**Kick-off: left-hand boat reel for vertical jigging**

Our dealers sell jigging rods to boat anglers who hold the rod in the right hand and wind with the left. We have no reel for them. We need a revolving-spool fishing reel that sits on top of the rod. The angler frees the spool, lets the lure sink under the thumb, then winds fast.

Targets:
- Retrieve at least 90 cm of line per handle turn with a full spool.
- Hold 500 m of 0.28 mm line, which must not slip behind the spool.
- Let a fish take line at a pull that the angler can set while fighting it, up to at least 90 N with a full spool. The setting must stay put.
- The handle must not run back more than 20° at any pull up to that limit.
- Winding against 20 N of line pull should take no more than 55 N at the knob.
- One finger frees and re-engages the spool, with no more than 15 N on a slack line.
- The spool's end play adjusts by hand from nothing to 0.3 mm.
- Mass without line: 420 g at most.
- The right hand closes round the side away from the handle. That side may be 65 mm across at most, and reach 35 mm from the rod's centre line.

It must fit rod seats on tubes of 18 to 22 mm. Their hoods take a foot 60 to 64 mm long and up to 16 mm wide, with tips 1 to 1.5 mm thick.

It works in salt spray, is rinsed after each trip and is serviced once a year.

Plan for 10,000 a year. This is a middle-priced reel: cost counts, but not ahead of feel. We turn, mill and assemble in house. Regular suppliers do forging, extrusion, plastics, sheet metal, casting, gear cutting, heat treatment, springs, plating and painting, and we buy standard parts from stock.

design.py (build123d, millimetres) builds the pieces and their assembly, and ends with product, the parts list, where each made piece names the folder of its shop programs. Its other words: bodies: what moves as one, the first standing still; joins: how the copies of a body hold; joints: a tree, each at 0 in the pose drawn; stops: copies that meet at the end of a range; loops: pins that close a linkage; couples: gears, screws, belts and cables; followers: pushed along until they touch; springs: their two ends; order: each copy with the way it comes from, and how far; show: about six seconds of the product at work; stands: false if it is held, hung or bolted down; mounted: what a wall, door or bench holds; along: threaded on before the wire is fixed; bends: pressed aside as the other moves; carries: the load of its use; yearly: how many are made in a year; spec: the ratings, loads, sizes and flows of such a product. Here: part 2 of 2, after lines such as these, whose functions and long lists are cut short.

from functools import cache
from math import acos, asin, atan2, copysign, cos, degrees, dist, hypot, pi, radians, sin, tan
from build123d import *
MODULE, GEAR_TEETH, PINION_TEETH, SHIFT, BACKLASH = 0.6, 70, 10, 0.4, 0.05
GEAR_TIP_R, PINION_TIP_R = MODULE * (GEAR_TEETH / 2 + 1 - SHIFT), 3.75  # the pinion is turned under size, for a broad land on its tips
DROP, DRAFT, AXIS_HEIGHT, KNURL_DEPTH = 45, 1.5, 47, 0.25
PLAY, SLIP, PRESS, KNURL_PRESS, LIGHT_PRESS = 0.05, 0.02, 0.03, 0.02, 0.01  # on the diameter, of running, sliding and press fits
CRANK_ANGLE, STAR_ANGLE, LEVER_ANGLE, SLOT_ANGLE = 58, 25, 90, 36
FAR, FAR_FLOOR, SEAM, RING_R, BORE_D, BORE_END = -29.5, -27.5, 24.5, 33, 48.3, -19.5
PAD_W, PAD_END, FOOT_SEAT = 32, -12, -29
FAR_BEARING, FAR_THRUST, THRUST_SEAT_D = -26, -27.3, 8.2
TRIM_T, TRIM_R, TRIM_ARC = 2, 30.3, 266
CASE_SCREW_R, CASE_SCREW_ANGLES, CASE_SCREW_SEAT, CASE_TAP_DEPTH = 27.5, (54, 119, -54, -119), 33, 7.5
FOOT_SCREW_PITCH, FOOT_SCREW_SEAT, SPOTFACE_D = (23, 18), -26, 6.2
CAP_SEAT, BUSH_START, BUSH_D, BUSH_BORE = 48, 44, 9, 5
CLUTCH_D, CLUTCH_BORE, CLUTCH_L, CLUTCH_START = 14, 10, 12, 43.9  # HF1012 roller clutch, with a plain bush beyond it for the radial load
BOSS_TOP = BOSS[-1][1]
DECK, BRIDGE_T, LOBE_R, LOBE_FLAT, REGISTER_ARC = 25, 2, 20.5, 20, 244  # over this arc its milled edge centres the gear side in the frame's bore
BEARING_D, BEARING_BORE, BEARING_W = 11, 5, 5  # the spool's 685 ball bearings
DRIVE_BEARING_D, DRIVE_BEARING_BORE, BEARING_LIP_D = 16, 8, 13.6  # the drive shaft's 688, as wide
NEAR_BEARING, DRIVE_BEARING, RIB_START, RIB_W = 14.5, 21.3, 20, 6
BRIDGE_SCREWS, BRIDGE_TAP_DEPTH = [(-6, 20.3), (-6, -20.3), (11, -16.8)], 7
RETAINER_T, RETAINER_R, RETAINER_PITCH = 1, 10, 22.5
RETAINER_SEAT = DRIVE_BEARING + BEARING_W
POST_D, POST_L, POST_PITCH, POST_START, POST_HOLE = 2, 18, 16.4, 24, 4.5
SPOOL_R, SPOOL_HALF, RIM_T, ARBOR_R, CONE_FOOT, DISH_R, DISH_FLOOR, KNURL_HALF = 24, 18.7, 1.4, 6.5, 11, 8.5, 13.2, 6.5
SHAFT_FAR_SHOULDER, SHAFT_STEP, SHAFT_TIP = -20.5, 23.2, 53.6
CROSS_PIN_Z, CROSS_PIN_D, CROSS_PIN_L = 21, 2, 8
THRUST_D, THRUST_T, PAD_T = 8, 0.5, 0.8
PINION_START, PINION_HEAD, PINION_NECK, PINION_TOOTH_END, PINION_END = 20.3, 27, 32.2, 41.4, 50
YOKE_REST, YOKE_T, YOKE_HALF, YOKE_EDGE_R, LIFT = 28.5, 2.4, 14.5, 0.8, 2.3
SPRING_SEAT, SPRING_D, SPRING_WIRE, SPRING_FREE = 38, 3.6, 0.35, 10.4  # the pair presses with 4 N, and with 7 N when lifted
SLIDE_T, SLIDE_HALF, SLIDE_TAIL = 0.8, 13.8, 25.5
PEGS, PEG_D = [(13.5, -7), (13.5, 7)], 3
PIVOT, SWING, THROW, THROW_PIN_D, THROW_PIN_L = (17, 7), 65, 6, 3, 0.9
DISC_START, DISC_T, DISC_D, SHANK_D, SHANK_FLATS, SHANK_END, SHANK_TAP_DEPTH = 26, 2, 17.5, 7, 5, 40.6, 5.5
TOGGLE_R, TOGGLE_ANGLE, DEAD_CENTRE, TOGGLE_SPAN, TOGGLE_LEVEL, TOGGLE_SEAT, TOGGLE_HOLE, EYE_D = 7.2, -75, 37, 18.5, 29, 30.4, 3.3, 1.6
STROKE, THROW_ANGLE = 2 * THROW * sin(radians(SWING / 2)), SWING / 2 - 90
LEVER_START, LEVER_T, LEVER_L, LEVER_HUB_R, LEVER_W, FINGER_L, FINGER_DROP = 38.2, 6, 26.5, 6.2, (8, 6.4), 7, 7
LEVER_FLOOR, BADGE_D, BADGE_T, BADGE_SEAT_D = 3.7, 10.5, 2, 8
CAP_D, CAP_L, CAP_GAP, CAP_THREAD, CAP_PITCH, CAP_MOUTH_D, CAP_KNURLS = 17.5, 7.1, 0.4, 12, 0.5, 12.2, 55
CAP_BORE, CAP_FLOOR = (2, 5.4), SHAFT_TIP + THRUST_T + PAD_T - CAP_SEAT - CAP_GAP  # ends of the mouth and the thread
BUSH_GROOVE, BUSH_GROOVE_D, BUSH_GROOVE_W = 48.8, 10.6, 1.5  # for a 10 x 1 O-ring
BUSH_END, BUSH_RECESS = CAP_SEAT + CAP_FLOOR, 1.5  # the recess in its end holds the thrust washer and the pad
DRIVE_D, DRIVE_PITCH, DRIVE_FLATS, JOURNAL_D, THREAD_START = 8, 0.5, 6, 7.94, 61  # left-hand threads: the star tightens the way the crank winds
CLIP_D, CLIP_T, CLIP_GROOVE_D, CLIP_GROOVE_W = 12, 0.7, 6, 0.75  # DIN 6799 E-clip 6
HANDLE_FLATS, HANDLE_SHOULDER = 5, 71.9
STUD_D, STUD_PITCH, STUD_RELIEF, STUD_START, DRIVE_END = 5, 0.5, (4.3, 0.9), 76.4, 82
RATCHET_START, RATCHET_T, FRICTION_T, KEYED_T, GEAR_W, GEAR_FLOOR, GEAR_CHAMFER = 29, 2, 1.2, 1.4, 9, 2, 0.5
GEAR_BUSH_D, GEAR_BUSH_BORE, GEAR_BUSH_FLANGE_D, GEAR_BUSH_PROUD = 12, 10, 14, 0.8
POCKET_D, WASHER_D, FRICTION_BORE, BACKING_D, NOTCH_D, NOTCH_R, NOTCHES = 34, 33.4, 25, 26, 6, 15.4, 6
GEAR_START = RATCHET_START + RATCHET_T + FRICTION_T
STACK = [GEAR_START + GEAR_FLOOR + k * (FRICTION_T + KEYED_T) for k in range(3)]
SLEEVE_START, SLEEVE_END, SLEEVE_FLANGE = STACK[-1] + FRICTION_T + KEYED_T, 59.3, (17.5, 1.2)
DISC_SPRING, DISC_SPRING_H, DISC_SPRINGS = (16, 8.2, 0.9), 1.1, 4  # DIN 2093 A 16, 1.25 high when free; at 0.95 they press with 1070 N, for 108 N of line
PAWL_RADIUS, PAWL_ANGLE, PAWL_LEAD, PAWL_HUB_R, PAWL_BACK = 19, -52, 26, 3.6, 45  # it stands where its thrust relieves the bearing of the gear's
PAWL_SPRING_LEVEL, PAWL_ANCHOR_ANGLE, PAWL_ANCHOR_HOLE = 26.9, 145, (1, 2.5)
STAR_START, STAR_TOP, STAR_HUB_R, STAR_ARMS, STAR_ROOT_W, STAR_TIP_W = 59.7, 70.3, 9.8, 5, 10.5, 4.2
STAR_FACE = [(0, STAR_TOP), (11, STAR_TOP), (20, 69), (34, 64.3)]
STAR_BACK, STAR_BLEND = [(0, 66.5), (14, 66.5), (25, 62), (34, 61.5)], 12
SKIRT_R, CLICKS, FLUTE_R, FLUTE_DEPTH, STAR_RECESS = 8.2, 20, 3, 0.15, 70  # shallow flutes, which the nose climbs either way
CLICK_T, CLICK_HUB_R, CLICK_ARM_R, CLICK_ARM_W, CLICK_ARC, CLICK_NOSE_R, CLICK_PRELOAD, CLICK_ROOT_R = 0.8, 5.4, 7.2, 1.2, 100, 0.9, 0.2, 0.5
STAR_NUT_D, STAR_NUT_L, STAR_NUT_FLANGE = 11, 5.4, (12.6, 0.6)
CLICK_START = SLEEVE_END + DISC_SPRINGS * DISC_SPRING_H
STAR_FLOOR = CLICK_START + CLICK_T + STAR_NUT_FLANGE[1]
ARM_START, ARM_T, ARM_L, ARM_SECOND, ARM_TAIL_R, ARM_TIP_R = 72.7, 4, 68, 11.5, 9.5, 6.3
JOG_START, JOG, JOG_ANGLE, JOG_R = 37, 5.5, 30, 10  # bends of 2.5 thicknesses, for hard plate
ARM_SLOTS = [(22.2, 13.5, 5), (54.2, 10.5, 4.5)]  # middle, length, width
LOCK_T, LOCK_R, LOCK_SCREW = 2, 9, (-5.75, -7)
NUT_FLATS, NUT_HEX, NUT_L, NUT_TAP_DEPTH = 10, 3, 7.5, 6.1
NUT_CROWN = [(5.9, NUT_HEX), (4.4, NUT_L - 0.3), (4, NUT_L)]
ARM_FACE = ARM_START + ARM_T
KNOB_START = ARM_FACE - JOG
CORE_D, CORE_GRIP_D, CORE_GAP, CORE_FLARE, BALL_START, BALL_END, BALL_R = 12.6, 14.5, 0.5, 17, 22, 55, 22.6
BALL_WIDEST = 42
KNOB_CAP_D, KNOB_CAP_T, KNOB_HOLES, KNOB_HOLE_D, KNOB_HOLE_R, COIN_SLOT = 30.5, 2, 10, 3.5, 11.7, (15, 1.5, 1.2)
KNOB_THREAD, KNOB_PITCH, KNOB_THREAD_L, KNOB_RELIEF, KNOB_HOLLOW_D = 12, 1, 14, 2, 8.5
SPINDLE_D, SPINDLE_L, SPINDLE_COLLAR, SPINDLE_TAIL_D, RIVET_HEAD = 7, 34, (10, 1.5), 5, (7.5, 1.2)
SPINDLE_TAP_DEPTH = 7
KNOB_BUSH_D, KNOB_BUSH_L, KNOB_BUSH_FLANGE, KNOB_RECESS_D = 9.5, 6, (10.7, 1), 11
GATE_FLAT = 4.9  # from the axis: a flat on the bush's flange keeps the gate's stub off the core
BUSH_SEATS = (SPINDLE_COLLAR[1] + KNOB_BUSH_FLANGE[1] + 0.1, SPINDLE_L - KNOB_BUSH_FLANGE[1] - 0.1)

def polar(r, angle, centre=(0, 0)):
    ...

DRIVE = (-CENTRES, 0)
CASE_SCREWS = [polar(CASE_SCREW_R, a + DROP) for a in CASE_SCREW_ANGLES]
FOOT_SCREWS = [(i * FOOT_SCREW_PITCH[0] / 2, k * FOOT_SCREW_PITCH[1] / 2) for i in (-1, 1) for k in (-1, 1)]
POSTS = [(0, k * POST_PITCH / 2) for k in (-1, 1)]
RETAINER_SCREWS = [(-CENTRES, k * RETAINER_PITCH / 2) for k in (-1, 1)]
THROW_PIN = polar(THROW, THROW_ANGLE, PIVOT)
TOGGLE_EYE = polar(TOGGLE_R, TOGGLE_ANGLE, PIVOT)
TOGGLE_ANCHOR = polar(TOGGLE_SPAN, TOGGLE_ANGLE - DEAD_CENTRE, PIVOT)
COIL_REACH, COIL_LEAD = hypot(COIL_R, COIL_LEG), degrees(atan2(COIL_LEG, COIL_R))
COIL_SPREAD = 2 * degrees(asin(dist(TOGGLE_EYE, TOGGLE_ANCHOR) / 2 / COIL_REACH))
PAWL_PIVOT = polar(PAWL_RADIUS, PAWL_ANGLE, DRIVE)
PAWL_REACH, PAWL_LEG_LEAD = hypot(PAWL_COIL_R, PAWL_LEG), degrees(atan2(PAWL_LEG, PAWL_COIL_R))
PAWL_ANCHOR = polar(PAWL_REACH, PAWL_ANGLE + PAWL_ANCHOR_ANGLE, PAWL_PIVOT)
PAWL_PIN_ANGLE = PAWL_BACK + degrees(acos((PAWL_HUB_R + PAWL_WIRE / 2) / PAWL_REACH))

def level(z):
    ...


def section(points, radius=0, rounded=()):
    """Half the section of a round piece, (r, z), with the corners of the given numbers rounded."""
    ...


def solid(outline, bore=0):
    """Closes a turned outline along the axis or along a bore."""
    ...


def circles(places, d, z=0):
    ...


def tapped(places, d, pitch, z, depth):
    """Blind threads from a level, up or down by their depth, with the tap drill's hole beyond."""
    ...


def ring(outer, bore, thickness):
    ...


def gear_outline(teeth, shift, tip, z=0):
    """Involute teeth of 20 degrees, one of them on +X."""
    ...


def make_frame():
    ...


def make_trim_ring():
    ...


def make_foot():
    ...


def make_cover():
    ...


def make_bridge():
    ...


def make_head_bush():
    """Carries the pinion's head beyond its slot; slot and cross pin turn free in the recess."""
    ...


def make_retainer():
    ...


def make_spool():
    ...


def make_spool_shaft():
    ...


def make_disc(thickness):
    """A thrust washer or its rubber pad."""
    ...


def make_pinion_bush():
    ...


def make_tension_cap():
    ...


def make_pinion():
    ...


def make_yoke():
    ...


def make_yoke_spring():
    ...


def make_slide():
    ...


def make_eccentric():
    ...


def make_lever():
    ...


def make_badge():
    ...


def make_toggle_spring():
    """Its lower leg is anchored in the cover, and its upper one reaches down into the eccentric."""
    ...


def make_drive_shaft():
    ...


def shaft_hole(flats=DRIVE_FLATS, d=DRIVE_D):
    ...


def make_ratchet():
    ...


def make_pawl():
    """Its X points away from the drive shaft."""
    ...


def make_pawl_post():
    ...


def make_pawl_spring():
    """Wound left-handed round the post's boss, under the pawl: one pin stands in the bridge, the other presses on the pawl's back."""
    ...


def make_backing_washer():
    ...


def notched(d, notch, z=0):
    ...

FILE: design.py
def make_main_gear():
    with BuildPart() as gear:
        extrude(gear_outline(GEAR_TEETH, -SHIFT, GEAR_TIP_R), GEAR_W)
        revolve(section([(GEAR_TIP_R + 1, GEAR_W - GEAR_CHAMFER - 1), (GEAR_TIP_R + 1, GEAR_W + 1), (GEAR_TIP_R - GEAR_CHAMFER - 1, GEAR_W + 1)]), Axis.Z, mode=Mode.SUBTRACT)
        extrude(notched(POCKET_D, NOTCH_D, GEAR_FLOOR), GEAR_W, mode=Mode.SUBTRACT)
        extrude(circles([(0, 0)], GEAR_BUSH_D), GEAR_FLOOR, mode=Mode.SUBTRACT)
    return gear.part

def gear_bush_outline():
    seat, flange, end = (GEAR_BUSH_D + PRESS) / 2, GEAR_BUSH_FLANGE_D / 2, GEAR_FLOOR + GEAR_BUSH_PROUD
    return [(flange, -GEAR_BUSH_PROUD), (flange, 0), (seat, 0), (seat, end - 0.5), (seat - 0.15, end)]


def make_gear_bush():
    """The gear turns on it when the drag slips; its flange centres the backing washer."""
    with BuildPart() as bush:
        revolve(section(solid(gear_bush_outline(), GEAR_BUSH_BORE)), Axis.Z)
    return bush.part


def make_friction_washer():
    with BuildPart() as washer:
        extrude(notched(WASHER_D, NOTCH_D - 0.3), FRICTION_T)
        extrude(circles([(0, 0)], FRICTION_BORE), FRICTION_T, mode=Mode.SUBTRACT)
    return washer.part


def keyed_ring(d, thickness, flats=DRIVE_FLATS):
    with BuildPart() as part:
        with BuildSketch():
            Circle(d / 2)
            add(shaft_hole(flats), mode=Mode.SUBTRACT)
        extrude(amount=thickness)
    return part.part


def make_keyed_washer(stock=0):
    return keyed_ring(WASHER_D, KEYED_T + 2 * stock)


def sleeve_outline(stock=0):
    """Its flange spreads the springs' force over the top drag washer."""
    r, (flange_d, flange_t), length = CLUTCH_BORE / 2 + stock, SLEEVE_FLANGE, SLEEVE_END - SLEEVE_START
    return [(flange_d / 2, 0), (flange_d / 2, flange_t), (r, flange_t), (r, length - 0.5 - 2.5 * stock), (CLUTCH_BORE / 2 - 0.2, length)]


def make_sleeve():
    with BuildPart() as sleeve:
        revolve(section(solid(sleeve_outline())), Axis.Z)
        extrude(shaft_hole(), SLEEVE_END - SLEEVE_START, mode=Mode.SUBTRACT)
    return sleeve.part


def make_sleeve_bush():
    return ring(CLUTCH_D, CLUTCH_BORE + PLAY, BOSS_TOP - CLUTCH_START - CLUTCH_L)


def make_handle_washer():
    """Spreads the nut's clamp from the shaft's narrow shoulders over the arm."""
    return keyed_ring(DISC_SPRING[0], ARM_START - HANDLE_SHOULDER, HANDLE_FLATS)


@cache
def star_casting():
    reach, low = STAR_FACE[-1][0], STAR_BACK[-1][1]
    with BuildPart() as star:
        with BuildSketch(level(low)) as plan:
            with PolarLocations(0, STAR_ARMS):
                Polygon((0, -STAR_ROOT_W / 2), (reach - 0.3, -STAR_TIP_W / 2), (reach - 0.3, STAR_TIP_W / 2), (0, STAR_ROOT_W / 2), align=None)
            for group, radius in ((0, 7), (-1, 1.4)):
                fillet(plan.vertices().group_by(lambda v: round(hypot(v.X, v.Y)))[group], radius)
        extrude(amount=STAR_TOP - low, taper=2)
        revolve(section([*STAR_BACK, *STAR_FACE[::-1]], STAR_BLEND, (1, 2, 5, 6)), Axis.Z, mode=Mode.INTERSECT)
        flanks = [e for f in star.faces() if abs(f.normal_at().Z) < 0.2 for e in f.edges()]
        fillet([e for f in star.faces() if f.normal_at().Z > 0.5 for e in f.edges() if e in flanks], 0.9)
        revolve(section(solid([(STAR_HUB_R, STAR_START), (STAR_HUB_R + 0.25, STAR_BACK[0][1] + 0.2)])), Axis.Z)
        # the fluted skirt round the springs and the click plate, its lead-in, the spring washer's recess, and the cored seat of the nut
        flutes = [polar(SKIRT_R + FLUTE_DEPTH - FLUTE_R, CRANK_ANGLE - STAR_ANGLE + 360 * k / CLICKS) for k in range(CLICKS)]
        for places, radius in (([(0, 0)], SKIRT_R), *(([flute], FLUTE_R) for flute in flutes)):
            extrude(circles(places, 2 * radius, STAR_FLOOR), STAR_START - STAR_FLOOR, taper=-DRAFT, mode=Mode.SUBTRACT)
        revolve(section(solid([(SKIRT_R + 0.7, STAR_START), (SKIRT_R, STAR_START + 1.5)])), Axis.Z, mode=Mode.SUBTRACT)
        extrude(circles([(0, 0)], 2 * SKIRT_R, STAR_RECESS), 1, taper=-10, mode=Mode.SUBTRACT)
        extrude(circles([(0, 0)], STAR_NUT_D - 0.7, STAR_FLOOR), STAR_RECESS - STAR_FLOOR - 1.5, taper=3, mode=Mode.SUBTRACT)
    return star.part


def make_star():
    with BuildPart() as star:
        add(star_casting())
        extrude(circles([(0, 0)], STAR_NUT_D, STAR_FLOOR), STAR_TOP - STAR_FLOOR, mode=Mode.SUBTRACT)
    return star.part


def star_nut_outline():
    """Its body is knurled."""
    body, (flange_d, flange_t) = (STAR_NUT_D + KNURL_PRESS) / 2, STAR_NUT_FLANGE
    return [(flange_d / 2, 0), (flange_d / 2, flange_t), (body, flange_t), (body, STAR_NUT_L - 0.5), (body - 0.2, STAR_NUT_L)]


def make_star_nut():
    with BuildPart() as nut:
        revolve(section(solid(star_nut_outline(), DRIVE_D)), Axis.Z)
    return nut.part


def make_click_plate():
    """The star nut's keyed thrust washer; its arm springs 0.3 mm in the plate's own plane, so that the nose clicks in the star's flutes either way."""
    with BuildPart() as plate:
        with BuildSketch() as plan:
            Circle(CLICK_HUB_R)
            SlotCenterPoint(polar(CLICK_ARM_R / 2, -CLICK_ARC), polar(CLICK_ARM_R - CLICK_ARM_W / 2 - 0.05, -CLICK_ARC), 2 * CLICK_ARM_W)
            SlotArc(Edge.make_circle(CLICK_ARM_R, start_angle=-CLICK_ARC, end_angle=0), CLICK_ARM_W)
            fillet(plan.vertices().sort_by_distance((0, -CLICK_ARM_R))[0], CLICK_ROOT_R)
            with Locations((SKIRT_R + FLUTE_DEPTH + CLICK_PRELOAD - CLICK_NOSE_R, 0)):
                Circle(CLICK_NOSE_R)
            add(shaft_hole(), mode=Mode.SUBTRACT)
        extrude(amount=CLICK_T)
    return plate.part

# ---------------------------------------------------------------- handle


def arm_plan(stretch=0):
    """The arm's outline and pierced holes; with a stretch, as the flat blank."""
    with BuildSketch() as plan:
        slope = degrees(asin((ARM_TAIL_R - ARM_TIP_R) / (ARM_L + ARM_SECOND + stretch)))
        tail, tip = (-ARM_SECOND, 0), (ARM_L + stretch, 0)
        with BuildLine():
            first = CenterArc(tail, ARM_TAIL_R, 90 - slope, 180 + 2 * slope)
            second = CenterArc(tip, ARM_TIP_R, slope - 90, 180 - 2 * slope)
            Line(first @ 1, second @ 0)
            Line(second @ 1, first @ 0)
        make_face()
        with Locations((0, 0), tail):
            add(shaft_hole(HANDLE_FLATS), mode=Mode.SUBTRACT)
        with Locations(tip):
            Circle(SPINDLE_TAIL_D / 2 + 0.05, mode=Mode.SUBTRACT)
    return plan.sketch


def make_arm():
    run, corner = JOG / tan(radians(JOG_ANGLE)), ARM_T / 2 * tan(radians(JOG_ANGLE / 2))
    start, end = -ARM_SECOND - ARM_TAIL_R, ARM_L + ARM_TIP_R
    with BuildPart() as arm:
        with BuildSketch(Plane.XZ) as side:
            under = [(start, 0), (JOG_START - corner, 0), (JOG_START + run - corner, -JOG), (end, -JOG)]
            over = [(start, ARM_T), (JOG_START + corner, ARM_T), (JOG_START + run + corner, ARM_T - JOG), (end, ARM_T - JOG)]
            Polygon(*under, *over[::-1], align=None)
            for points, radius in (((under[1], over[2]), JOG_R), ((over[1], under[2]), JOG_R + ARM_T)):
                fillet([side.vertices().sort_by_distance(p)[0] for p in points], radius)
        extrude(amount=ARM_TAIL_R + 1, both=True)
        extrude(arm_plan(), 10, both=True, mode=Mode.INTERSECT)
        with BuildSketch():
            for middle, length, width in ARM_SLOTS:
                with Locations((middle, 0)):
                    SlotOverall(length, width)
        extrude(amount=10, both=True, mode=Mode.SUBTRACT)
        extrude(circles([LOCK_SCREW], 2.5), ARM_T, mode=Mode.SUBTRACT)
    return arm.part


def make_handle_nut():
    with BuildPart() as nut:
        with BuildSketch():
            RegularPolygon(NUT_FLATS / 2, 6, major_radius=False)
        extrude(amount=NUT_L)
        revolve(section(solid([(NUT_CROWN[0][0], 0), *NUT_CROWN])), Axis.Z, mode=Mode.INTERSECT)
        add(tapped([(0, 0)], STUD_D, STUD_PITCH, 0, NUT_TAP_DEPTH), mode=Mode.SUBTRACT)
    return nut.part


def make_lock_plate():
    """Its X points to the screw; its twelve corners take the nut every 30 degrees."""
    reach = hypot(*LOCK_SCREW)
    with BuildPart() as plate:
        with BuildSketch():
            slope = degrees(asin((LOCK_R - 3.5) / reach))
            with BuildLine():
                first = CenterArc((0, 0), LOCK_R, 90 - slope, 180 + 2 * slope)
                second = CenterArc((reach, 0), 3.5, slope - 90, 180 - 2 * slope)
                Line(first @ 1, second @ 0)
                Line(second @ 1, first @ 0)
            make_face()
            for turn in (0, 30):
                RegularPolygon(NUT_FLATS / 2 + 0.1, 6, major_radius=False, rotation=turn, mode=Mode.SUBTRACT)
            with Locations((reach, 0)):
                Circle(1.4, mode=Mode.SUBTRACT)
        extrude(amount=LOCK_T)
    return plate.part


def make_knob_spindle():
    r, collar, tail, head = SPINDLE_D / 2, SPINDLE_COLLAR[0] / 2, SPINDLE_TAIL_D / 2, RIVET_HEAD[0] / 2
    with BuildPart() as spindle:
        revolve(section([(0, -ARM_T - RIVET_HEAD[1]), (head - 1, -ARM_T - RIVET_HEAD[1]), (head, -ARM_T), (tail, -ARM_T), (tail, 0), (collar, 0), (collar, SPINDLE_COLLAR[1]),
                         (r, SPINDLE_COLLAR[1]), (r, SPINDLE_L), (0, SPINDLE_L)]), Axis.Z)
        add(tapped([(0, 0)], 3, 0.5, SPINDLE_L, -SPINDLE_TAP_DEPTH), mode=Mode.SUBTRACT)
    return spindle.part


def make_knob_bush():
    bore, seat, (flange, t) = SPINDLE_D / 2 + 0.1, KNOB_BUSH_D / 2 + 0.045, KNOB_BUSH_FLANGE
    with BuildPart() as bush:
        revolve(section([(bore, -t), (flange / 2, -t), (flange / 2, 0), (seat, 0), (seat, KNOB_BUSH_L - t), (bore, KNOB_BUSH_L - t)]), Axis.Z)
        split(bisect_by=Plane.YZ.offset(GATE_FLAT), keep=Keep.BOTTOM)
    return bush.part


def make_knob_core():
    bore, recess, thread = KNOB_BUSH_D / 2, KNOB_RECESS_D / 2, KNOB_THREAD / 2
    with BuildPart() as core:
        revolve(section([(recess, CORE_GAP), (CORE_D / 2, CORE_GAP), (CORE_D / 2, CORE_FLARE), (CORE_GRIP_D / 2, BALL_START), (CORE_GRIP_D / 2, BALL_END), (thread, BALL_END),
                         (thread, BALL_END - KNOB_THREAD_L - 2), (recess, BALL_END - KNOB_THREAD_L - 2), (recess, BUSH_SEATS[1]), (bore, BUSH_SEATS[1]), (bore, BUSH_SEATS[0]), (recess, BUSH_SEATS[0])]), Axis.Z)
    return core.part


def make_knob_ball():
    bore = CORE_GRIP_D / 2 + 0.03
    with BuildPart() as ball:
        with BuildSketch(Plane.XZ):
            with BuildLine():
                back = TangentArc((BALL_R, BALL_WIDEST), (bore + 1, BALL_START), tangent=(0, -1))
                front = TangentArc((BALL_R, BALL_WIDEST), (KNOB_CAP_D / 2 + 0.5, BALL_END + 0.6), tangent=(0, 1))
                Polyline(back @ 1, (bore, BALL_START), (bore, BALL_END), (KNOB_CAP_D / 2 + 0.1, BALL_END), (KNOB_CAP_D / 2 + 0.1, BALL_END + 0.6), front @ 1)
            make_face()
        revolve(axis=Axis.Z)
    return ball.part


def knob_cap_outline():
    r, thread = KNOB_CAP_D / 2, KNOB_THREAD / 2
    return [(thread - 0.7, -KNOB_THREAD_L), (thread, 0.7 - KNOB_THREAD_L), (thread, -KNOB_RELIEF), (thread - 0.8, -KNOB_RELIEF), (thread - 0.8, 0), (r, 0), (r, KNOB_CAP_T - 1.1), (r / 2, KNOB_CAP_T)]


def make_knob_cap():
    length, width, depth = COIN_SLOT
    with BuildPart() as cap:
        revolve(section(solid(knob_cap_outline())), Axis.Z)
        extrude(circles([(0, 0)], KNOB_HOLLOW_D, -KNOB_THREAD_L), KNOB_THREAD_L - KNOB_RELIEF - 0.5, mode=Mode.SUBTRACT)
        with PolarLocations(KNOB_HOLE_R, KNOB_HOLES):
            Hole(KNOB_HOLE_D / 2, KNOB_CAP_T + 1)
        with BuildSketch(level(KNOB_CAP_T)):
            SlotOverall(length, width, rotation=SLOT_ANGLE)
        extrude(amount=-depth, mode=Mode.SUBTRACT)
    return cap.part


# ---------------------------------------------------------------- bought parts


def make_screw(d, length, head_d, head_h):
    """A pan-head screw with a cross recess."""
    with BuildPart() as screw:
        revolve(section([(0, -length), (d / 2 - 0.3, -length), (d / 2, 0.3 - length), (d / 2, 0), (head_d / 2, 0), (head_d / 2, head_h), (0, head_h)], 0.55 * head_h, (5,)), Axis.Z)
        with BuildSketch(level(head_h)):
            Rectangle(d, 0.6)
            Rectangle(0.6, d)
        extrude(amount=-0.6 * head_h, mode=Mode.SUBTRACT)
    return screw.part


def make_dowel(d, length):
    with BuildPart() as pin:
        extrude(circles([(0, 0)], d), length)
        chamfer(pin.edges().filter_by(GeomType.CIRCLE), d / 10)
    return pin.part


def make_disc_spring():
    outer, bore, t = DISC_SPRING
    with BuildPart() as disc:
        revolve(section([(bore / 2, 0), (bore / 2 + 0.6, 0), (outer / 2, DISC_SPRING_H - t), (outer / 2, DISC_SPRING_H), (outer / 2 - 0.6, DISC_SPRING_H), (bore / 2, t)]), Axis.Z)
    return disc.part


def make_o_ring():
    with BuildPart() as seal:
        with BuildSketch(Plane.XZ), Locations(((BUSH_GROOVE_D + CAP_MOUTH_D) / 4, 0)):
            Circle(0.5)
        revolve(axis=Axis.Z)
    return seal.part


def make_button_screw(d, length, head_d, head_h):
    """A button-head screw with a hexagon socket."""
    with BuildPart() as screw:
        revolve(section([(0, -length), (d / 2 - 0.3, -length), (d / 2, 0.3 - length), (d / 2, 0), (head_d / 2, 0), (head_d / 2, head_h), (0, head_h)], 0.85 * head_h, (5,)), Axis.Z)
        with BuildSketch(level(head_h)):
            RegularPolygon(0.3 * d, 6, major_radius=False)
        extrude(amount=-0.7 * head_h, mode=Mode.SUBTRACT)
    return screw.part


def make_shaft_clip():
    with BuildPart() as clip:
        with BuildSketch():
            Circle(CLIP_D / 2)
            Circle(CLIP_GROOVE_D / 2, mode=Mode.SUBTRACT)
            Rectangle(CLIP_D, 0.88 * CLIP_GROOVE_D, align=(Align.MIN, Align.CENTER), mode=Mode.SUBTRACT)
        extrude(amount=CLIP_T)
    return clip.part


# ---------------------------------------------------------------- assembly

REEL = Pos(0, 0, AXIS_HEIGHT) * Plane.YZ.location
WORKS = REEL * Rot(0, 0, DROP)
SHAFT = WORKS * Pos(*DRIVE)
CRANK = SHAFT * Rot(0, 0, CRANK_ANGLE - DROP)
GEAR = SHAFT * Rot(0, 0, 180 / GEAR_TEETH)
LEVER = WORKS * Pos(*PIVOT) * Rot(0, 0, LEVER_ANGLE - DROP)
ARM = CRANK * Pos(ARM_SECOND, 0, 0)  # on its second hole, for the longer crank
KNOB = ARM * Pos(ARM_L, 0, KNOB_START)
LOCK = CRANK * Rot(0, 0, degrees(atan2(LOCK_SCREW[1], LOCK_SCREW[0] + ARM_SECOND)))
FOOT = REEL * Plane((0, FOOT_SEAT, 0), (1, 0, 0), (0, 1, 0)).location
ANCHOR_ANGLE = degrees(atan2(TOGGLE_ANCHOR[1] - TOGGLE_EYE[1], TOGGLE_ANCHOR[0] - TOGGLE_EYE[0])) - 90 + COIL_SPREAD / 2
TOGGLE = WORKS * Pos(*polar(-COIL_REACH, ANCHOR_ANGLE, TOGGLE_ANCHOR), TOGGLE_LEVEL) * Rot(0, 0, ANCHOR_ANGLE + COIL_LEAD)
PAWL = WORKS * Pos(*PAWL_PIVOT) * Rot(0, 0, PAWL_ANGLE)
FLIP = Rot(180, 0, 0)


def at(z, x=0, y=0):
    return Pos(x, y, z)


if __name__ == "__main__":
    cover_screw, short_screw = (make_screw(3, length, 5.6, 2.4) for length in (14, 6))
    bridge_screw, lever_screw = (make_screw(2.5, length, 5, 2.1) for length in (8, 6))
    retainer_screw, post = make_button_screw(2.5, 6, 4.7, 1.4), make_dowel(POST_D, POST_L)
    inner_ring, outer_ring = ring(6.9, BEARING_BORE, BEARING_W), ring(BEARING_D, 7.3, BEARING_W)
    thrust_washer, yoke_spring, disc_spring, knob_bush = make_disc(THRUST_T), make_yoke_spring(), make_disc_spring(), make_knob_bush()
    friction_washer, keyed_washer = make_friction_washer(), make_keyed_washer()
    assembly = Compound(children=[
        REEL * make_frame(),  # Frame-1
        REEL * make_cover(),  # Gear cover-1
        WORKS * at(SEAM - TRIM_T) * make_trim_ring(),  # Trim ring-1
        FOOT * make_foot(),  # Foot-1
        *[FOOT * at(FOOT_SCREW_SEAT - FOOT_SEAT, *p) * short_screw for p in FOOT_SCREWS],  # Foot screw
        *[REEL * at(CASE_SCREW_SEAT, *p) * cover_screw for p in CASE_SCREWS],  # Cover screw
        WORKS * make_bridge(),  # Bridge-1
        *[WORKS * at(DECK - BRIDGE_T, *p) * FLIP * bridge_screw for p in BRIDGE_SCREWS],  # Bridge screw
        *[WORKS * at(z) * inner_ring for z in (FAR_BEARING, NEAR_BEARING)],  # Bearing inner ring
        *[WORKS * at(z) * outer_ring for z in (FAR_BEARING, NEAR_BEARING)],  # Bearing outer ring
        WORKS * make_spool(),  # Spool-1
        WORKS * make_spool_shaft(),  # Spool shaft-1
        WORKS * at(CROSS_PIN_Z, -CROSS_PIN_L / 2) * Rot(0, 90, 0) * make_dowel(CROSS_PIN_D, CROSS_PIN_L),  # Cross pin-1
        *[WORKS * at(z) * thrust_washer for z in (FAR_THRUST, SHAFT_TIP)],  # Thrust washer
        WORKS * at(SHAFT_TIP + THRUST_T) * make_disc(PAD_T),  # Thrust pad-1
        WORKS * make_pinion_bush(),  # Pinion bush-1
        WORKS * at(BUSH_GROOVE + BUSH_GROOVE_W / 2) * make_o_ring(),  # O-ring-1
        WORKS * at(CAP_SEAT + CAP_GAP) * make_tension_cap(),  # Tension cap-1
        WORKS * make_head_bush(),  # Head bush-1
        WORKS * make_pinion(),  # Pinion-1
        WORKS * at(YOKE_REST) * make_yoke(),  # Yoke-1
        *[WORKS * at(POST_START, *p) * post for p in POSTS],  # Yoke post
        *[WORKS * at(YOKE_REST + YOKE_T, *p) * yoke_spring for p in POSTS],  # Yoke spring
        WORKS * at(DECK) * make_slide(),  # Ramp slide-1
        LEVER * at(DISC_START) * make_eccentric(),  # Eccentric-1
        TOGGLE * make_toggle_spring(),  # Toggle spring-1
        LEVER * at(LEVER_START) * make_lever(),  # Lever-1
        LEVER * at(LEVER_START + LEVER_FLOOR) * lever_screw,  # Lever screw-1
        LEVER * at(LEVER_START + LEVER_T) * make_badge(),  # Badge-1
        CRANK * make_drive_shaft(),  # Drive shaft-1
        SHAFT * at(DRIVE_BEARING) * ring(10.6, DRIVE_BEARING_BORE, BEARING_W),  # Drive bearing inner ring-1
        SHAFT * at(DRIVE_BEARING) * ring(DRIVE_BEARING_D, 11, BEARING_W),  # Drive bearing outer ring-1
        CRANK * at(DRIVE_BEARING - CLIP_GROOVE_W) * make_shaft_clip(),  # Shaft clip-1
        SHAFT * at(RETAINER_SEAT) * make_retainer(),  # Retainer-1
        *[WORKS * at(RETAINER_SEAT + RETAINER_T, *p) * retainer_screw for p in RETAINER_SCREWS],  # Retainer screw
        GEAR * at(GEAR_START - FRICTION_T) * make_backing_washer(),  # Backing washer-1
        GEAR * at(GEAR_START) * make_main_gear(),  # Main gear-1
        GEAR * at(GEAR_START) * make_gear_bush(),  # Gear bush-1
        *[GEAR * at(z) * friction_washer for z in STACK],  # Friction washer
        *[CRANK * at(z + FRICTION_T) * keyed_washer for z in STACK],  # Keyed washer
        CRANK * at(RATCHET_START) * make_ratchet(),  # Ratchet-1
        PAWL * at(RATCHET_START) * make_pawl(),  # Pawl-1
        PAWL * make_pawl_post(),  # Pawl post-1
        PAWL * at(PAWL_SPRING_LEVEL) * Rot(0, 0, PAWL_ANCHOR_ANGLE - PAWL_LEG_LEAD) * make_pawl_spring(),  # Pawl spring-1
        CRANK * at(SLEEVE_START) * make_sleeve(),  # Clutch sleeve-1
        SHAFT * at(CLUTCH_START) * ring(CLUTCH_D, CLUTCH_BORE + 0.04, CLUTCH_L),  # Roller clutch-1
        SHAFT * at(CLUTCH_START + CLUTCH_L) * make_sleeve_bush(),  # Sleeve bush-1
        *[CRANK * at(SLEEVE_END + (k + k % 2) * DISC_SPRING_H) * Rot(180 * k, 0, 0) * disc_spring for k in range(DISC_SPRINGS)],  # Disc spring
        CRANK * at(CLICK_START) * make_click_plate(),  # Click plate-1
        SHAFT * at(CLICK_START + CLICK_T) * make_star_nut(),  # Star nut-1
        SHAFT * Rot(0, 0, STAR_ANGLE - DROP) * make_star(),  # Star-1
        CRANK * at(HANDLE_SHOULDER - 0.5) * ring(16, 8.4, 0.5),  # Spring washer-1
        CRANK * at(HANDLE_SHOULDER) * make_handle_washer(),  # Handle washer-1
        ARM * at(ARM_START) * make_arm(),  # Handle arm-1
        LOCK * at(ARM_FACE) * Rot(0, 0, 30) * make_handle_nut(),  # Handle nut-1
        LOCK * at(ARM_FACE) * make_lock_plate(),  # Lock plate-1
        ARM * at(ARM_FACE + LOCK_T, *LOCK_SCREW) * lever_screw,  # Lock screw-1
        KNOB * make_knob_spindle(),  # Knob spindle-1
        *[place * knob_bush for place in (KNOB * at(BUSH_SEATS[0]), KNOB * at(BUSH_SEATS[1]) * FLIP)],  # Knob bush
        KNOB * make_knob_core(),  # Knob core-1
        KNOB * at(SPINDLE_L) * ring(9, 3.2, 0.8),  # Knob washer-1
        KNOB * at(SPINDLE_L + 0.8) * short_screw,  # Knob screw-1
        KNOB * make_knob_ball(),  # Knob ball-1

        KNOB * at(BALL_END) * Rot(0, 0, -CRANK_ANGLE) * make_knob_cap(),  # Knob cap-1
    ])


def spot(place, z=0, x=0, y=0):
    return list((place * at(z, x, y)).position)


def made(folder, material, finish, **more):
    return {"folder": folder, "material": material, "finish": finish, **more}


def thread(male, d, pitch, start, end):
    return [{"male": male, "d": d, "pitch": pitch, "from": [0, 0, start], "to": [0, 0, end]}]


def copies(name, count):
    return [f"{name}-{k + 1}" for k in range(count)]


def put(*names, way=(1, 0, 0), travel=70):
    return {"put": list(names), "from": list(way), "travel": travel}


def hinge(name, on, place, **more):
    return {"name": name, "type": "hinge", "on": on, "moves": name, "at": spot(place), "axis": OUT, **more}


OUT, IN, UP, DOWN = (1, 0, 0), (-1, 0, 0), (0, 0, 1), (0, 0, -1)
ALONG_U, ALONG_V = (0, *polar(1, DROP)), (0, *polar(1, DROP + 90))
GREY, BLACK, ANODISED, BRIGHT, STEEL = "#4d5057 paint", "#141416 paint", "#1a1a1c anodised", "aluminium", "stainless steel"
CAST, BAR, SHEET, BRONZE = "aluminium A380", "aluminium 6061-T6", "aluminium 5052-H32", "phosphor bronze"
STAINLESS, HARDENED, SPRING = "stainless steel 304", "stainless steel 420", "stainless spring steel 301"
RATIO = -GEAR_TEETH / PINION_TEETH
MAX_DRAG, WINDING_PULL = 108, 20  # newtons on the line
STAR_HOME, STAR_OFF = 0.6, 1.4  # the star's travel: in to full drag, and out to the spring washer

product = {
    "name": "Star-drag jigging reel",
    "yearly": 10000,
    "pieces": {
        "Frame": made("frame", CAST, GREY),
        "Gear cover": made("gear_cover", CAST, GREY),
        "Trim ring": made("trim_ring", SHEET, BRIGHT),
        "Foot": made("foot", BAR, ANODISED),
        "Bridge": made("bridge", CAST, GREY),
        "Spool": made("spool", BAR, ANODISED),
        "Spool shaft": made("spool_shaft", HARDENED, STEEL),
        "Thrust washer": made("thrust_washer", BRONZE, "bronze"),
        "Thrust pad": made("thrust_pad", "rubber NBR", "black rubber"),
        "Pinion bush": made("pinion_bush", BRONZE, "bronze", threads=thread(True, CAP_THREAD, CAP_PITCH, BUSH_GROOVE + BUSH_GROOVE_W, BUSH_END)),
        "Tension cap": made("tension_cap", BAR, BRIGHT, threads=thread(False, CAP_THREAD, CAP_PITCH, *CAP_BORE)),
        "Head bush": made("head_bush", BRONZE, "bronze"),
        "Pinion": made("pinion", HARDENED, STEEL),
        "Yoke": made("yoke", "PA6-GF30", "black plastic"),
        "Yoke spring": made("yoke_spring", STAINLESS, STEEL),
        "Ramp slide": made("ramp_slide", STAINLESS, STEEL),
        "Eccentric": made("eccentric", "brass C360", "brass"),
        "Toggle spring": made("toggle_spring", SPRING, STEEL, flexible=True),
        "Lever": made("lever", CAST, GREY),
        "Badge": made("badge", "ASA", "black plastic"),
        "Drive shaft": made("drive_shaft", HARDENED, STEEL, threads=thread(True, DRIVE_D, DRIVE_PITCH, THREAD_START, STUD_START) + thread(True, STUD_D, STUD_PITCH, STUD_START + STUD_RELIEF[1], DRIVE_END)),
        "Retainer": made("retainer", STAINLESS, STEEL),
        "Ratchet": made("ratchet", HARDENED, STEEL),
        "Pawl": made("pawl", HARDENED, STEEL),
        "Pawl post": made("pawl_post", HARDENED, STEEL),
        "Pawl spring": made("pawl_spring", SPRING, STEEL, flexible=True),
        "Backing washer": made("backing_washer", "phenolic laminate", "black plastic"),
        "Main gear": made("main_gear", HARDENED, STEEL),
        "Gear bush": made("gear_bush", BRONZE, "bronze"),
        "Friction washer": made("friction_washer", "phenolic laminate", "black plastic"),
        "Keyed washer": made("keyed_washer", HARDENED, STEEL),
        "Clutch sleeve": made("clutch_sleeve", HARDENED, STEEL),
        "Sleeve bush": made("sleeve_bush", BRONZE, "bronze"),
        "Click plate": made("click_plate", SPRING, STEEL, flexible=True),
        "Star nut": made("star_nut", "brass C360", "nickel", threads=thread(False, DRIVE_D, DRIVE_PITCH, 0, STAR_NUT_L)),
        "Star": made("star", CAST, BLACK),
        "Handle washer": made("handle_washer", HARDENED, STEEL),
        "Handle arm": made("handle_arm", BAR, ANODISED),
        "Handle nut": made("handle_nut", "brass C360", "chrome", threads=thread(False, STUD_D, STUD_PITCH, 0, NUT_TAP_DEPTH)),
        "Lock plate": made("lock_plate", SHEET, ANODISED),
        "Knob spindle": made("knob_spindle", STAINLESS, STEEL, set=True),
        "Knob bush": made("knob_bush", "acetal (POM)", "white plastic"),
        "Knob core": made("knob_core", BAR, BRIGHT, threads=thread(False, KNOB_THREAD, KNOB_PITCH, BALL_END - KNOB_THREAD_L - 2, BALL_END)),
        "Knob ball": made("knob_ball", "foam", "black foam"),
        "Knob cap": made("knob_cap", BAR, BRIGHT, threads=thread(True, KNOB_THREAD, KNOB_PITCH, -KNOB_THREAD_L, -KNOB_RELIEF)),
        "Cover screw": {"bought": "ISO7045 M3x14", "finish": "blackened steel", "material": "stainless steel 316"},
        **{name: {"bought": size, "finish": STEEL, "material": "stainless steel 316"} for name, size in {
            "Foot screw": "ISO7045 M3x6", "Knob screw": "ISO7045 M3x6", "Bridge screw": "ISO7045 M2.5x8",
            "Lever screw": "ISO7045 M2.5x6", "Lock screw": "ISO7045 M2.5x6", "Retainer screw": "ISO7380 M2.5x6", "Knob washer": "wide washer ISO 7093, 3.2 x 9 x 0.8",
            "Yoke post": "ISO2338 2x18", "Spring washer": "DIN137 M8", "Shaft clip": "DIN6799 6"}.items()},
        "Cross pin": {"bought": "heavy coiled spring pin ISO 8748, 2 x 8, hardened stainless", "finish": STEEL, "material": HARDENED, "grams": 0.2},
        "Bearing inner ring": {"bought": "BEARING 685", "finish": STEEL},
        "Bearing outer ring": {"bought": "BEARING 685", "finish": STEEL},
        "Drive bearing inner ring": {"bought": "BEARING 688", "finish": STEEL},
        "Drive bearing outer ring": {"bought": "BEARING 688", "finish": STEEL},
        "Roller clutch": {"bought": "one-way roller clutch HF1012, stainless, 10 x 14 x 12, 5.3 N m", "finish": STEEL, "material": HARDENED, "grams": 4},
        "Disc spring": {"bought": "disc spring DIN 2093 A 16, 16 x 8.2 x 0.9, 1.25 free", "finish": STEEL, "material": SPRING, "grams": 1},
        "O-ring": {"bought": "ORING 10x1", "material": "rubber NBR"},
    },
    "bodies": {
        "frame": ["Frame-1"],
        "crank": ["Drive shaft-1", "Shaft clip-1", "Drive bearing inner ring-1", "Ratchet-1", *copies("Keyed washer", 3), "Clutch sleeve-1", *copies("Disc spring", DISC_SPRINGS),
                  "Spring washer-1", "Handle washer-1", "Handle arm-1", "Handle nut-1", "Lock plate-1", "Lock screw-1", "Knob spindle-1", "Knob washer-1", "Knob screw-1"],
        "gear": ["Main gear-1", "Gear bush-1", "Backing washer-1", *copies("Friction washer", 3)],
        "star": ["Star-1", "Star nut-1"],
        "click": ["Click plate-1"],
        "knob": ["Knob core-1", *copies("Knob bush", 2), "Knob ball-1", "Knob cap-1"],
        "pawl": ["Pawl-1"],
        "spool": ["Spool-1", "Spool shaft-1", "Cross pin-1", *copies("Bearing inner ring", 2)],
        "lever": ["Lever-1", "Lever screw-1", "Badge-1", "Eccentric-1"],
        "slide": ["Ramp slide-1"],
        "yoke": ["Yoke-1"],
        "pinion": ["Pinion-1"],
        "cap": ["Tension cap-1"],
    },
    "joins": [
        ["Spool shaft-1", "Spool-1", "press"], ["Cross pin-1", "Spool shaft-1", "press"],
        ["Bearing outer ring-1", "Frame-1", "press"], ["Roller clutch-1", "Gear cover-1", "press"], ["Sleeve bush-1", "Gear cover-1", "press"], ["Pinion bush-1", "Gear cover-1", "press"],
        *[[name, "Bridge-1", "press"] for name in (*copies("Yoke post", 2), "Pawl post-1", "Head bush-1")], ["Badge-1", "Lever-1", "glue"],
        ["Gear bush-1", "Main gear-1", "press"], ["Star nut-1", "Star-1", "press"],
        ["Knob spindle-1", "Handle arm-1", "stake"], *[[name, "Knob core-1", "press"] for name in copies("Knob bush", 2)], ["Knob ball-1", "Knob core-1", "glue"],
    ],
    "joints": [
        # The crank runs in the frame, forward only, and drives the gear through the drag; "wind" turns the two as one, and "drag" is their slip
        hinge("wind", "frame", SHAFT * at(CLUTCH_START), moves="gear"),
        hinge("drag", "gear", SHAFT * at(GEAR_START), moves="crank", holds_by=["Friction washer-3", "Keyed washer-3"]),
        hinge("star", "crank", SHAFT * at(STAR_FLOOR), type="screw", pitch=-DRIVE_PITCH, range=[-360 * STAR_OFF / DRIVE_PITCH, 360 * STAR_HOME / DRIVE_PITCH], holds_by=["Click plate-1", "Star-1"]),
        {"name": "click", "type": "slide", "on": "crank", "moves": "click", "at": spot(SHAFT, CLICK_START), "axis": OUT, "range": [-STAR_HOME, STAR_OFF]},
        hinge("knob", "crank", KNOB),
        hinge("pawl", "frame", PAWL * at(RATCHET_START), range=[-15, 2]),
        hinge("spool", "frame", WORKS),
        hinge("lever", "frame", LEVER * at(LEVER_START), range=[-SWING, 0], holds_by=["Toggle spring-1", "Eccentric-1"]),
        {"name": "slide", "type": "slide", "on": "frame", "moves": "slide", "at": spot(WORKS, DECK, PEGS[0][0]), "axis": ALONG_U, "range": [-STROKE, 0]},
        {"name": "yoke", "type": "slide", "on": "frame", "moves": "yoke", "at": spot(WORKS, YOKE_REST), "axis": OUT, "range": [0, LIFT]},
        # The pinion turns and slides in its two bushes; the yoke only shifts it
        hinge("pinion", "yoke", WORKS * at(PINION_NECK)),
        hinge("cap", "frame", WORKS * at(CAP_SEAT), type="screw", pitch=CAP_PITCH, range=[-120, 3600], comes_out=True, holds_by=["O-ring-1", "Tension cap-1"]),
    ],
    "stops": [{"joint": "lever", "at": angle, "between": ["Ramp slide-1", "Bridge-1"]} for angle in (-SWING, 0)],
    "loops": [
        {"between": ["slide", "lever"], "type": "slot", "at": spot(WORKS, DECK + SLIDE_T / 2, *THROW_PIN), "axis": OUT, "along": ALONG_V},
        {"between": ["pinion", "spool"], "type": "slot", "at": spot(WORKS, CROSS_PIN_Z, CROSS_PIN_L / 2 - 1), "axis": ALONG_U, "along": OUT},
    ],
    "couples": [
        {"follows": "pinion", "drive": "wind", "ratio": RATIO, "between": ["Pinion-1", "Main gear-1"]},
    ],
    "followers": [
        {"joint": "yoke", "between": ["Yoke-1", "Ramp slide-1"], "toward": -1},
        {"joint": "pawl", "between": ["Pawl-1", "Ratchet-1"], "toward": 1},
        {"joint": "click", "between": ["Click plate-1", "Star nut-1"], "toward": 1},
    ],
    "bends": [["Click plate-1", "Star-1"]],
    "springs": [
        *[{"copy": name, "from": ["yoke", spot(WORKS, YOKE_REST + YOKE_T, *p)], "to": ["frame", spot(WORKS, SPRING_SEAT, *p)]} for name, p in zip(copies("Yoke spring", 2), POSTS)],
        # It floats between its two pins and pushes them apart; the swing winds it 14 degrees more, at dead centre
        {"copy": "Toggle spring-1", "from": ["lever", spot(WORKS, DISC_START + 1, *TOGGLE_EYE)], "to": ["frame", spot(WORKS, TOGGLE_SEAT + 1.5, *TOGGLE_ANCHOR)]},
        {"copy": "Pawl spring-1", "from": ["pawl", spot(PAWL, RATCHET_START + 1, *polar(PAWL_REACH, PAWL_PIN_ANGLE))], "to": ["frame", spot(WORKS, RETAINER_SEAT - 1, *PAWL_ANCHOR)]},
        *[{"copy": name, "from": ["crank", spot(SHAFT, SLEEVE_END)], "to": ["click", spot(SHAFT, CLICK_START)]} for name in copies("Disc spring", DISC_SPRINGS)],
    ],
    "order": [
        put("Frame-1"),
        put("Foot-1", way=DOWN),
        put(*copies("Foot screw", 4), way=UP),
        put("Thrust washer-1"),
        put("Bearing inner ring-1", "Bearing outer ring-1"),
        {"group": "spool", "steps": [put("Spool shaft-1"), put("Spool-1", way=IN), put("Bearing inner ring-2", "Bearing outer ring-2"), put("Cross pin-1", way=ALONG_U)]},
        put("@spool", travel=90),
        put("Trim ring-1"),
        {"group": "drive shaft", "steps": [
            put("Drive shaft-1"), put("Retainer-1", way=IN), put("Drive bearing inner ring-1", "Drive bearing outer ring-1", way=IN), put("Shaft clip-1", way=(0, *polar(-1, CRANK_ANGLE)))]},
        {"group": "gear", "steps": [put("Main gear-1"), put("Gear bush-1", way=IN)]},
        {"group": "pinion", "steps": [put("Pinion-1"), put("Yoke-1", way=ALONG_U)]},
        {"group": "cover", "steps": [
            put("Gear cover-1"), put("Sleeve bush-1"), put("Roller clutch-1", way=IN), put("Pinion bush-1"), put("Toggle spring-1", way=IN), put("Eccentric-1", way=IN),
            put("Lever-1"), put("Lever screw-1"), put("Badge-1")]},
        {"group": "gear side", "steps": [
            put("Bridge-1"), put("Head bush-1"), put(*copies("Yoke post", 2)), put("Pawl spring-1"), put("Pawl-1"), put("Pawl post-1"),
            put("@drive shaft"), put(*copies("Retainer screw", 2)), put("Ratchet-1"),
            put("Ramp slide-1"), put("@pinion"), put(*copies("Yoke spring", 2)), put("Backing washer-1"), put("@gear"),
            *[put(f"{kind} washer-{k}") for k in (1, 2, 3) for kind in ("Friction", "Keyed")],
            put("Clutch sleeve-1"), put("@cover"), put(*copies("Bridge screw", 3), way=IN)]},
        put("@gear side"),
        put(*copies("Cover screw", 4)),
        *[put(name) for name in ("O-ring-1", "Thrust washer-2", "Thrust pad-1", "Tension cap-1")],
        {"group": "star", "steps": [put("Star-1"), put("Star nut-1", way=IN)]},
        *[put(name) for name in (*copies("Disc spring", DISC_SPRINGS), "Click plate-1", "@star", "Spring washer-1", "Handle washer-1")],
        {"group": "knob", "steps": [put("Knob core-1"), put("Knob bush-1", way=IN), put("Knob bush-2"), put("Knob ball-1")]},
        {"group": "handle", "steps": [put("Handle arm-1"), put("Knob spindle-1"), put("@knob"), put("Knob washer-1"), put("Knob screw-1"), put("Knob cap-1")]},
        *[put(name) for name in ("@handle", "Handle nut-1", "Lock plate-1", "Lock screw-1")],
    ],
    "show": [
        {"move": {"lever": -SWING}, "seconds": 0.8}, {"move": {"lever": 0}, "seconds": 0.8}, {"move": {"star": 360}, "seconds": 0.8},
        {"move": {"wind": 720, "knob": -720}, "seconds": 3, "steady": True}, {"move": {"wind": 600, "drag": 120}, "seconds": 1},
    ],
    "carries": [{"on": ["Spool-1"], "newtons": MAX_DRAG, "way": [0, -1, 0]}],
    "spec": {
        "grams": 420,
        "work": [{"drive": "lever", "by": "finger", "out": "yoke", "travel": LIFT}, {"drive": "wind", "by": "hand", "out": "spool", "newtons": WINDING_PULL * SPOOL_R}],
        "loads": [{"joint": "spool", "newton_metres": MAX_DRAG * SPOOL_R / 1000}],
    },
    "stands": False,
    "mounted": ["Foot-1"],
}
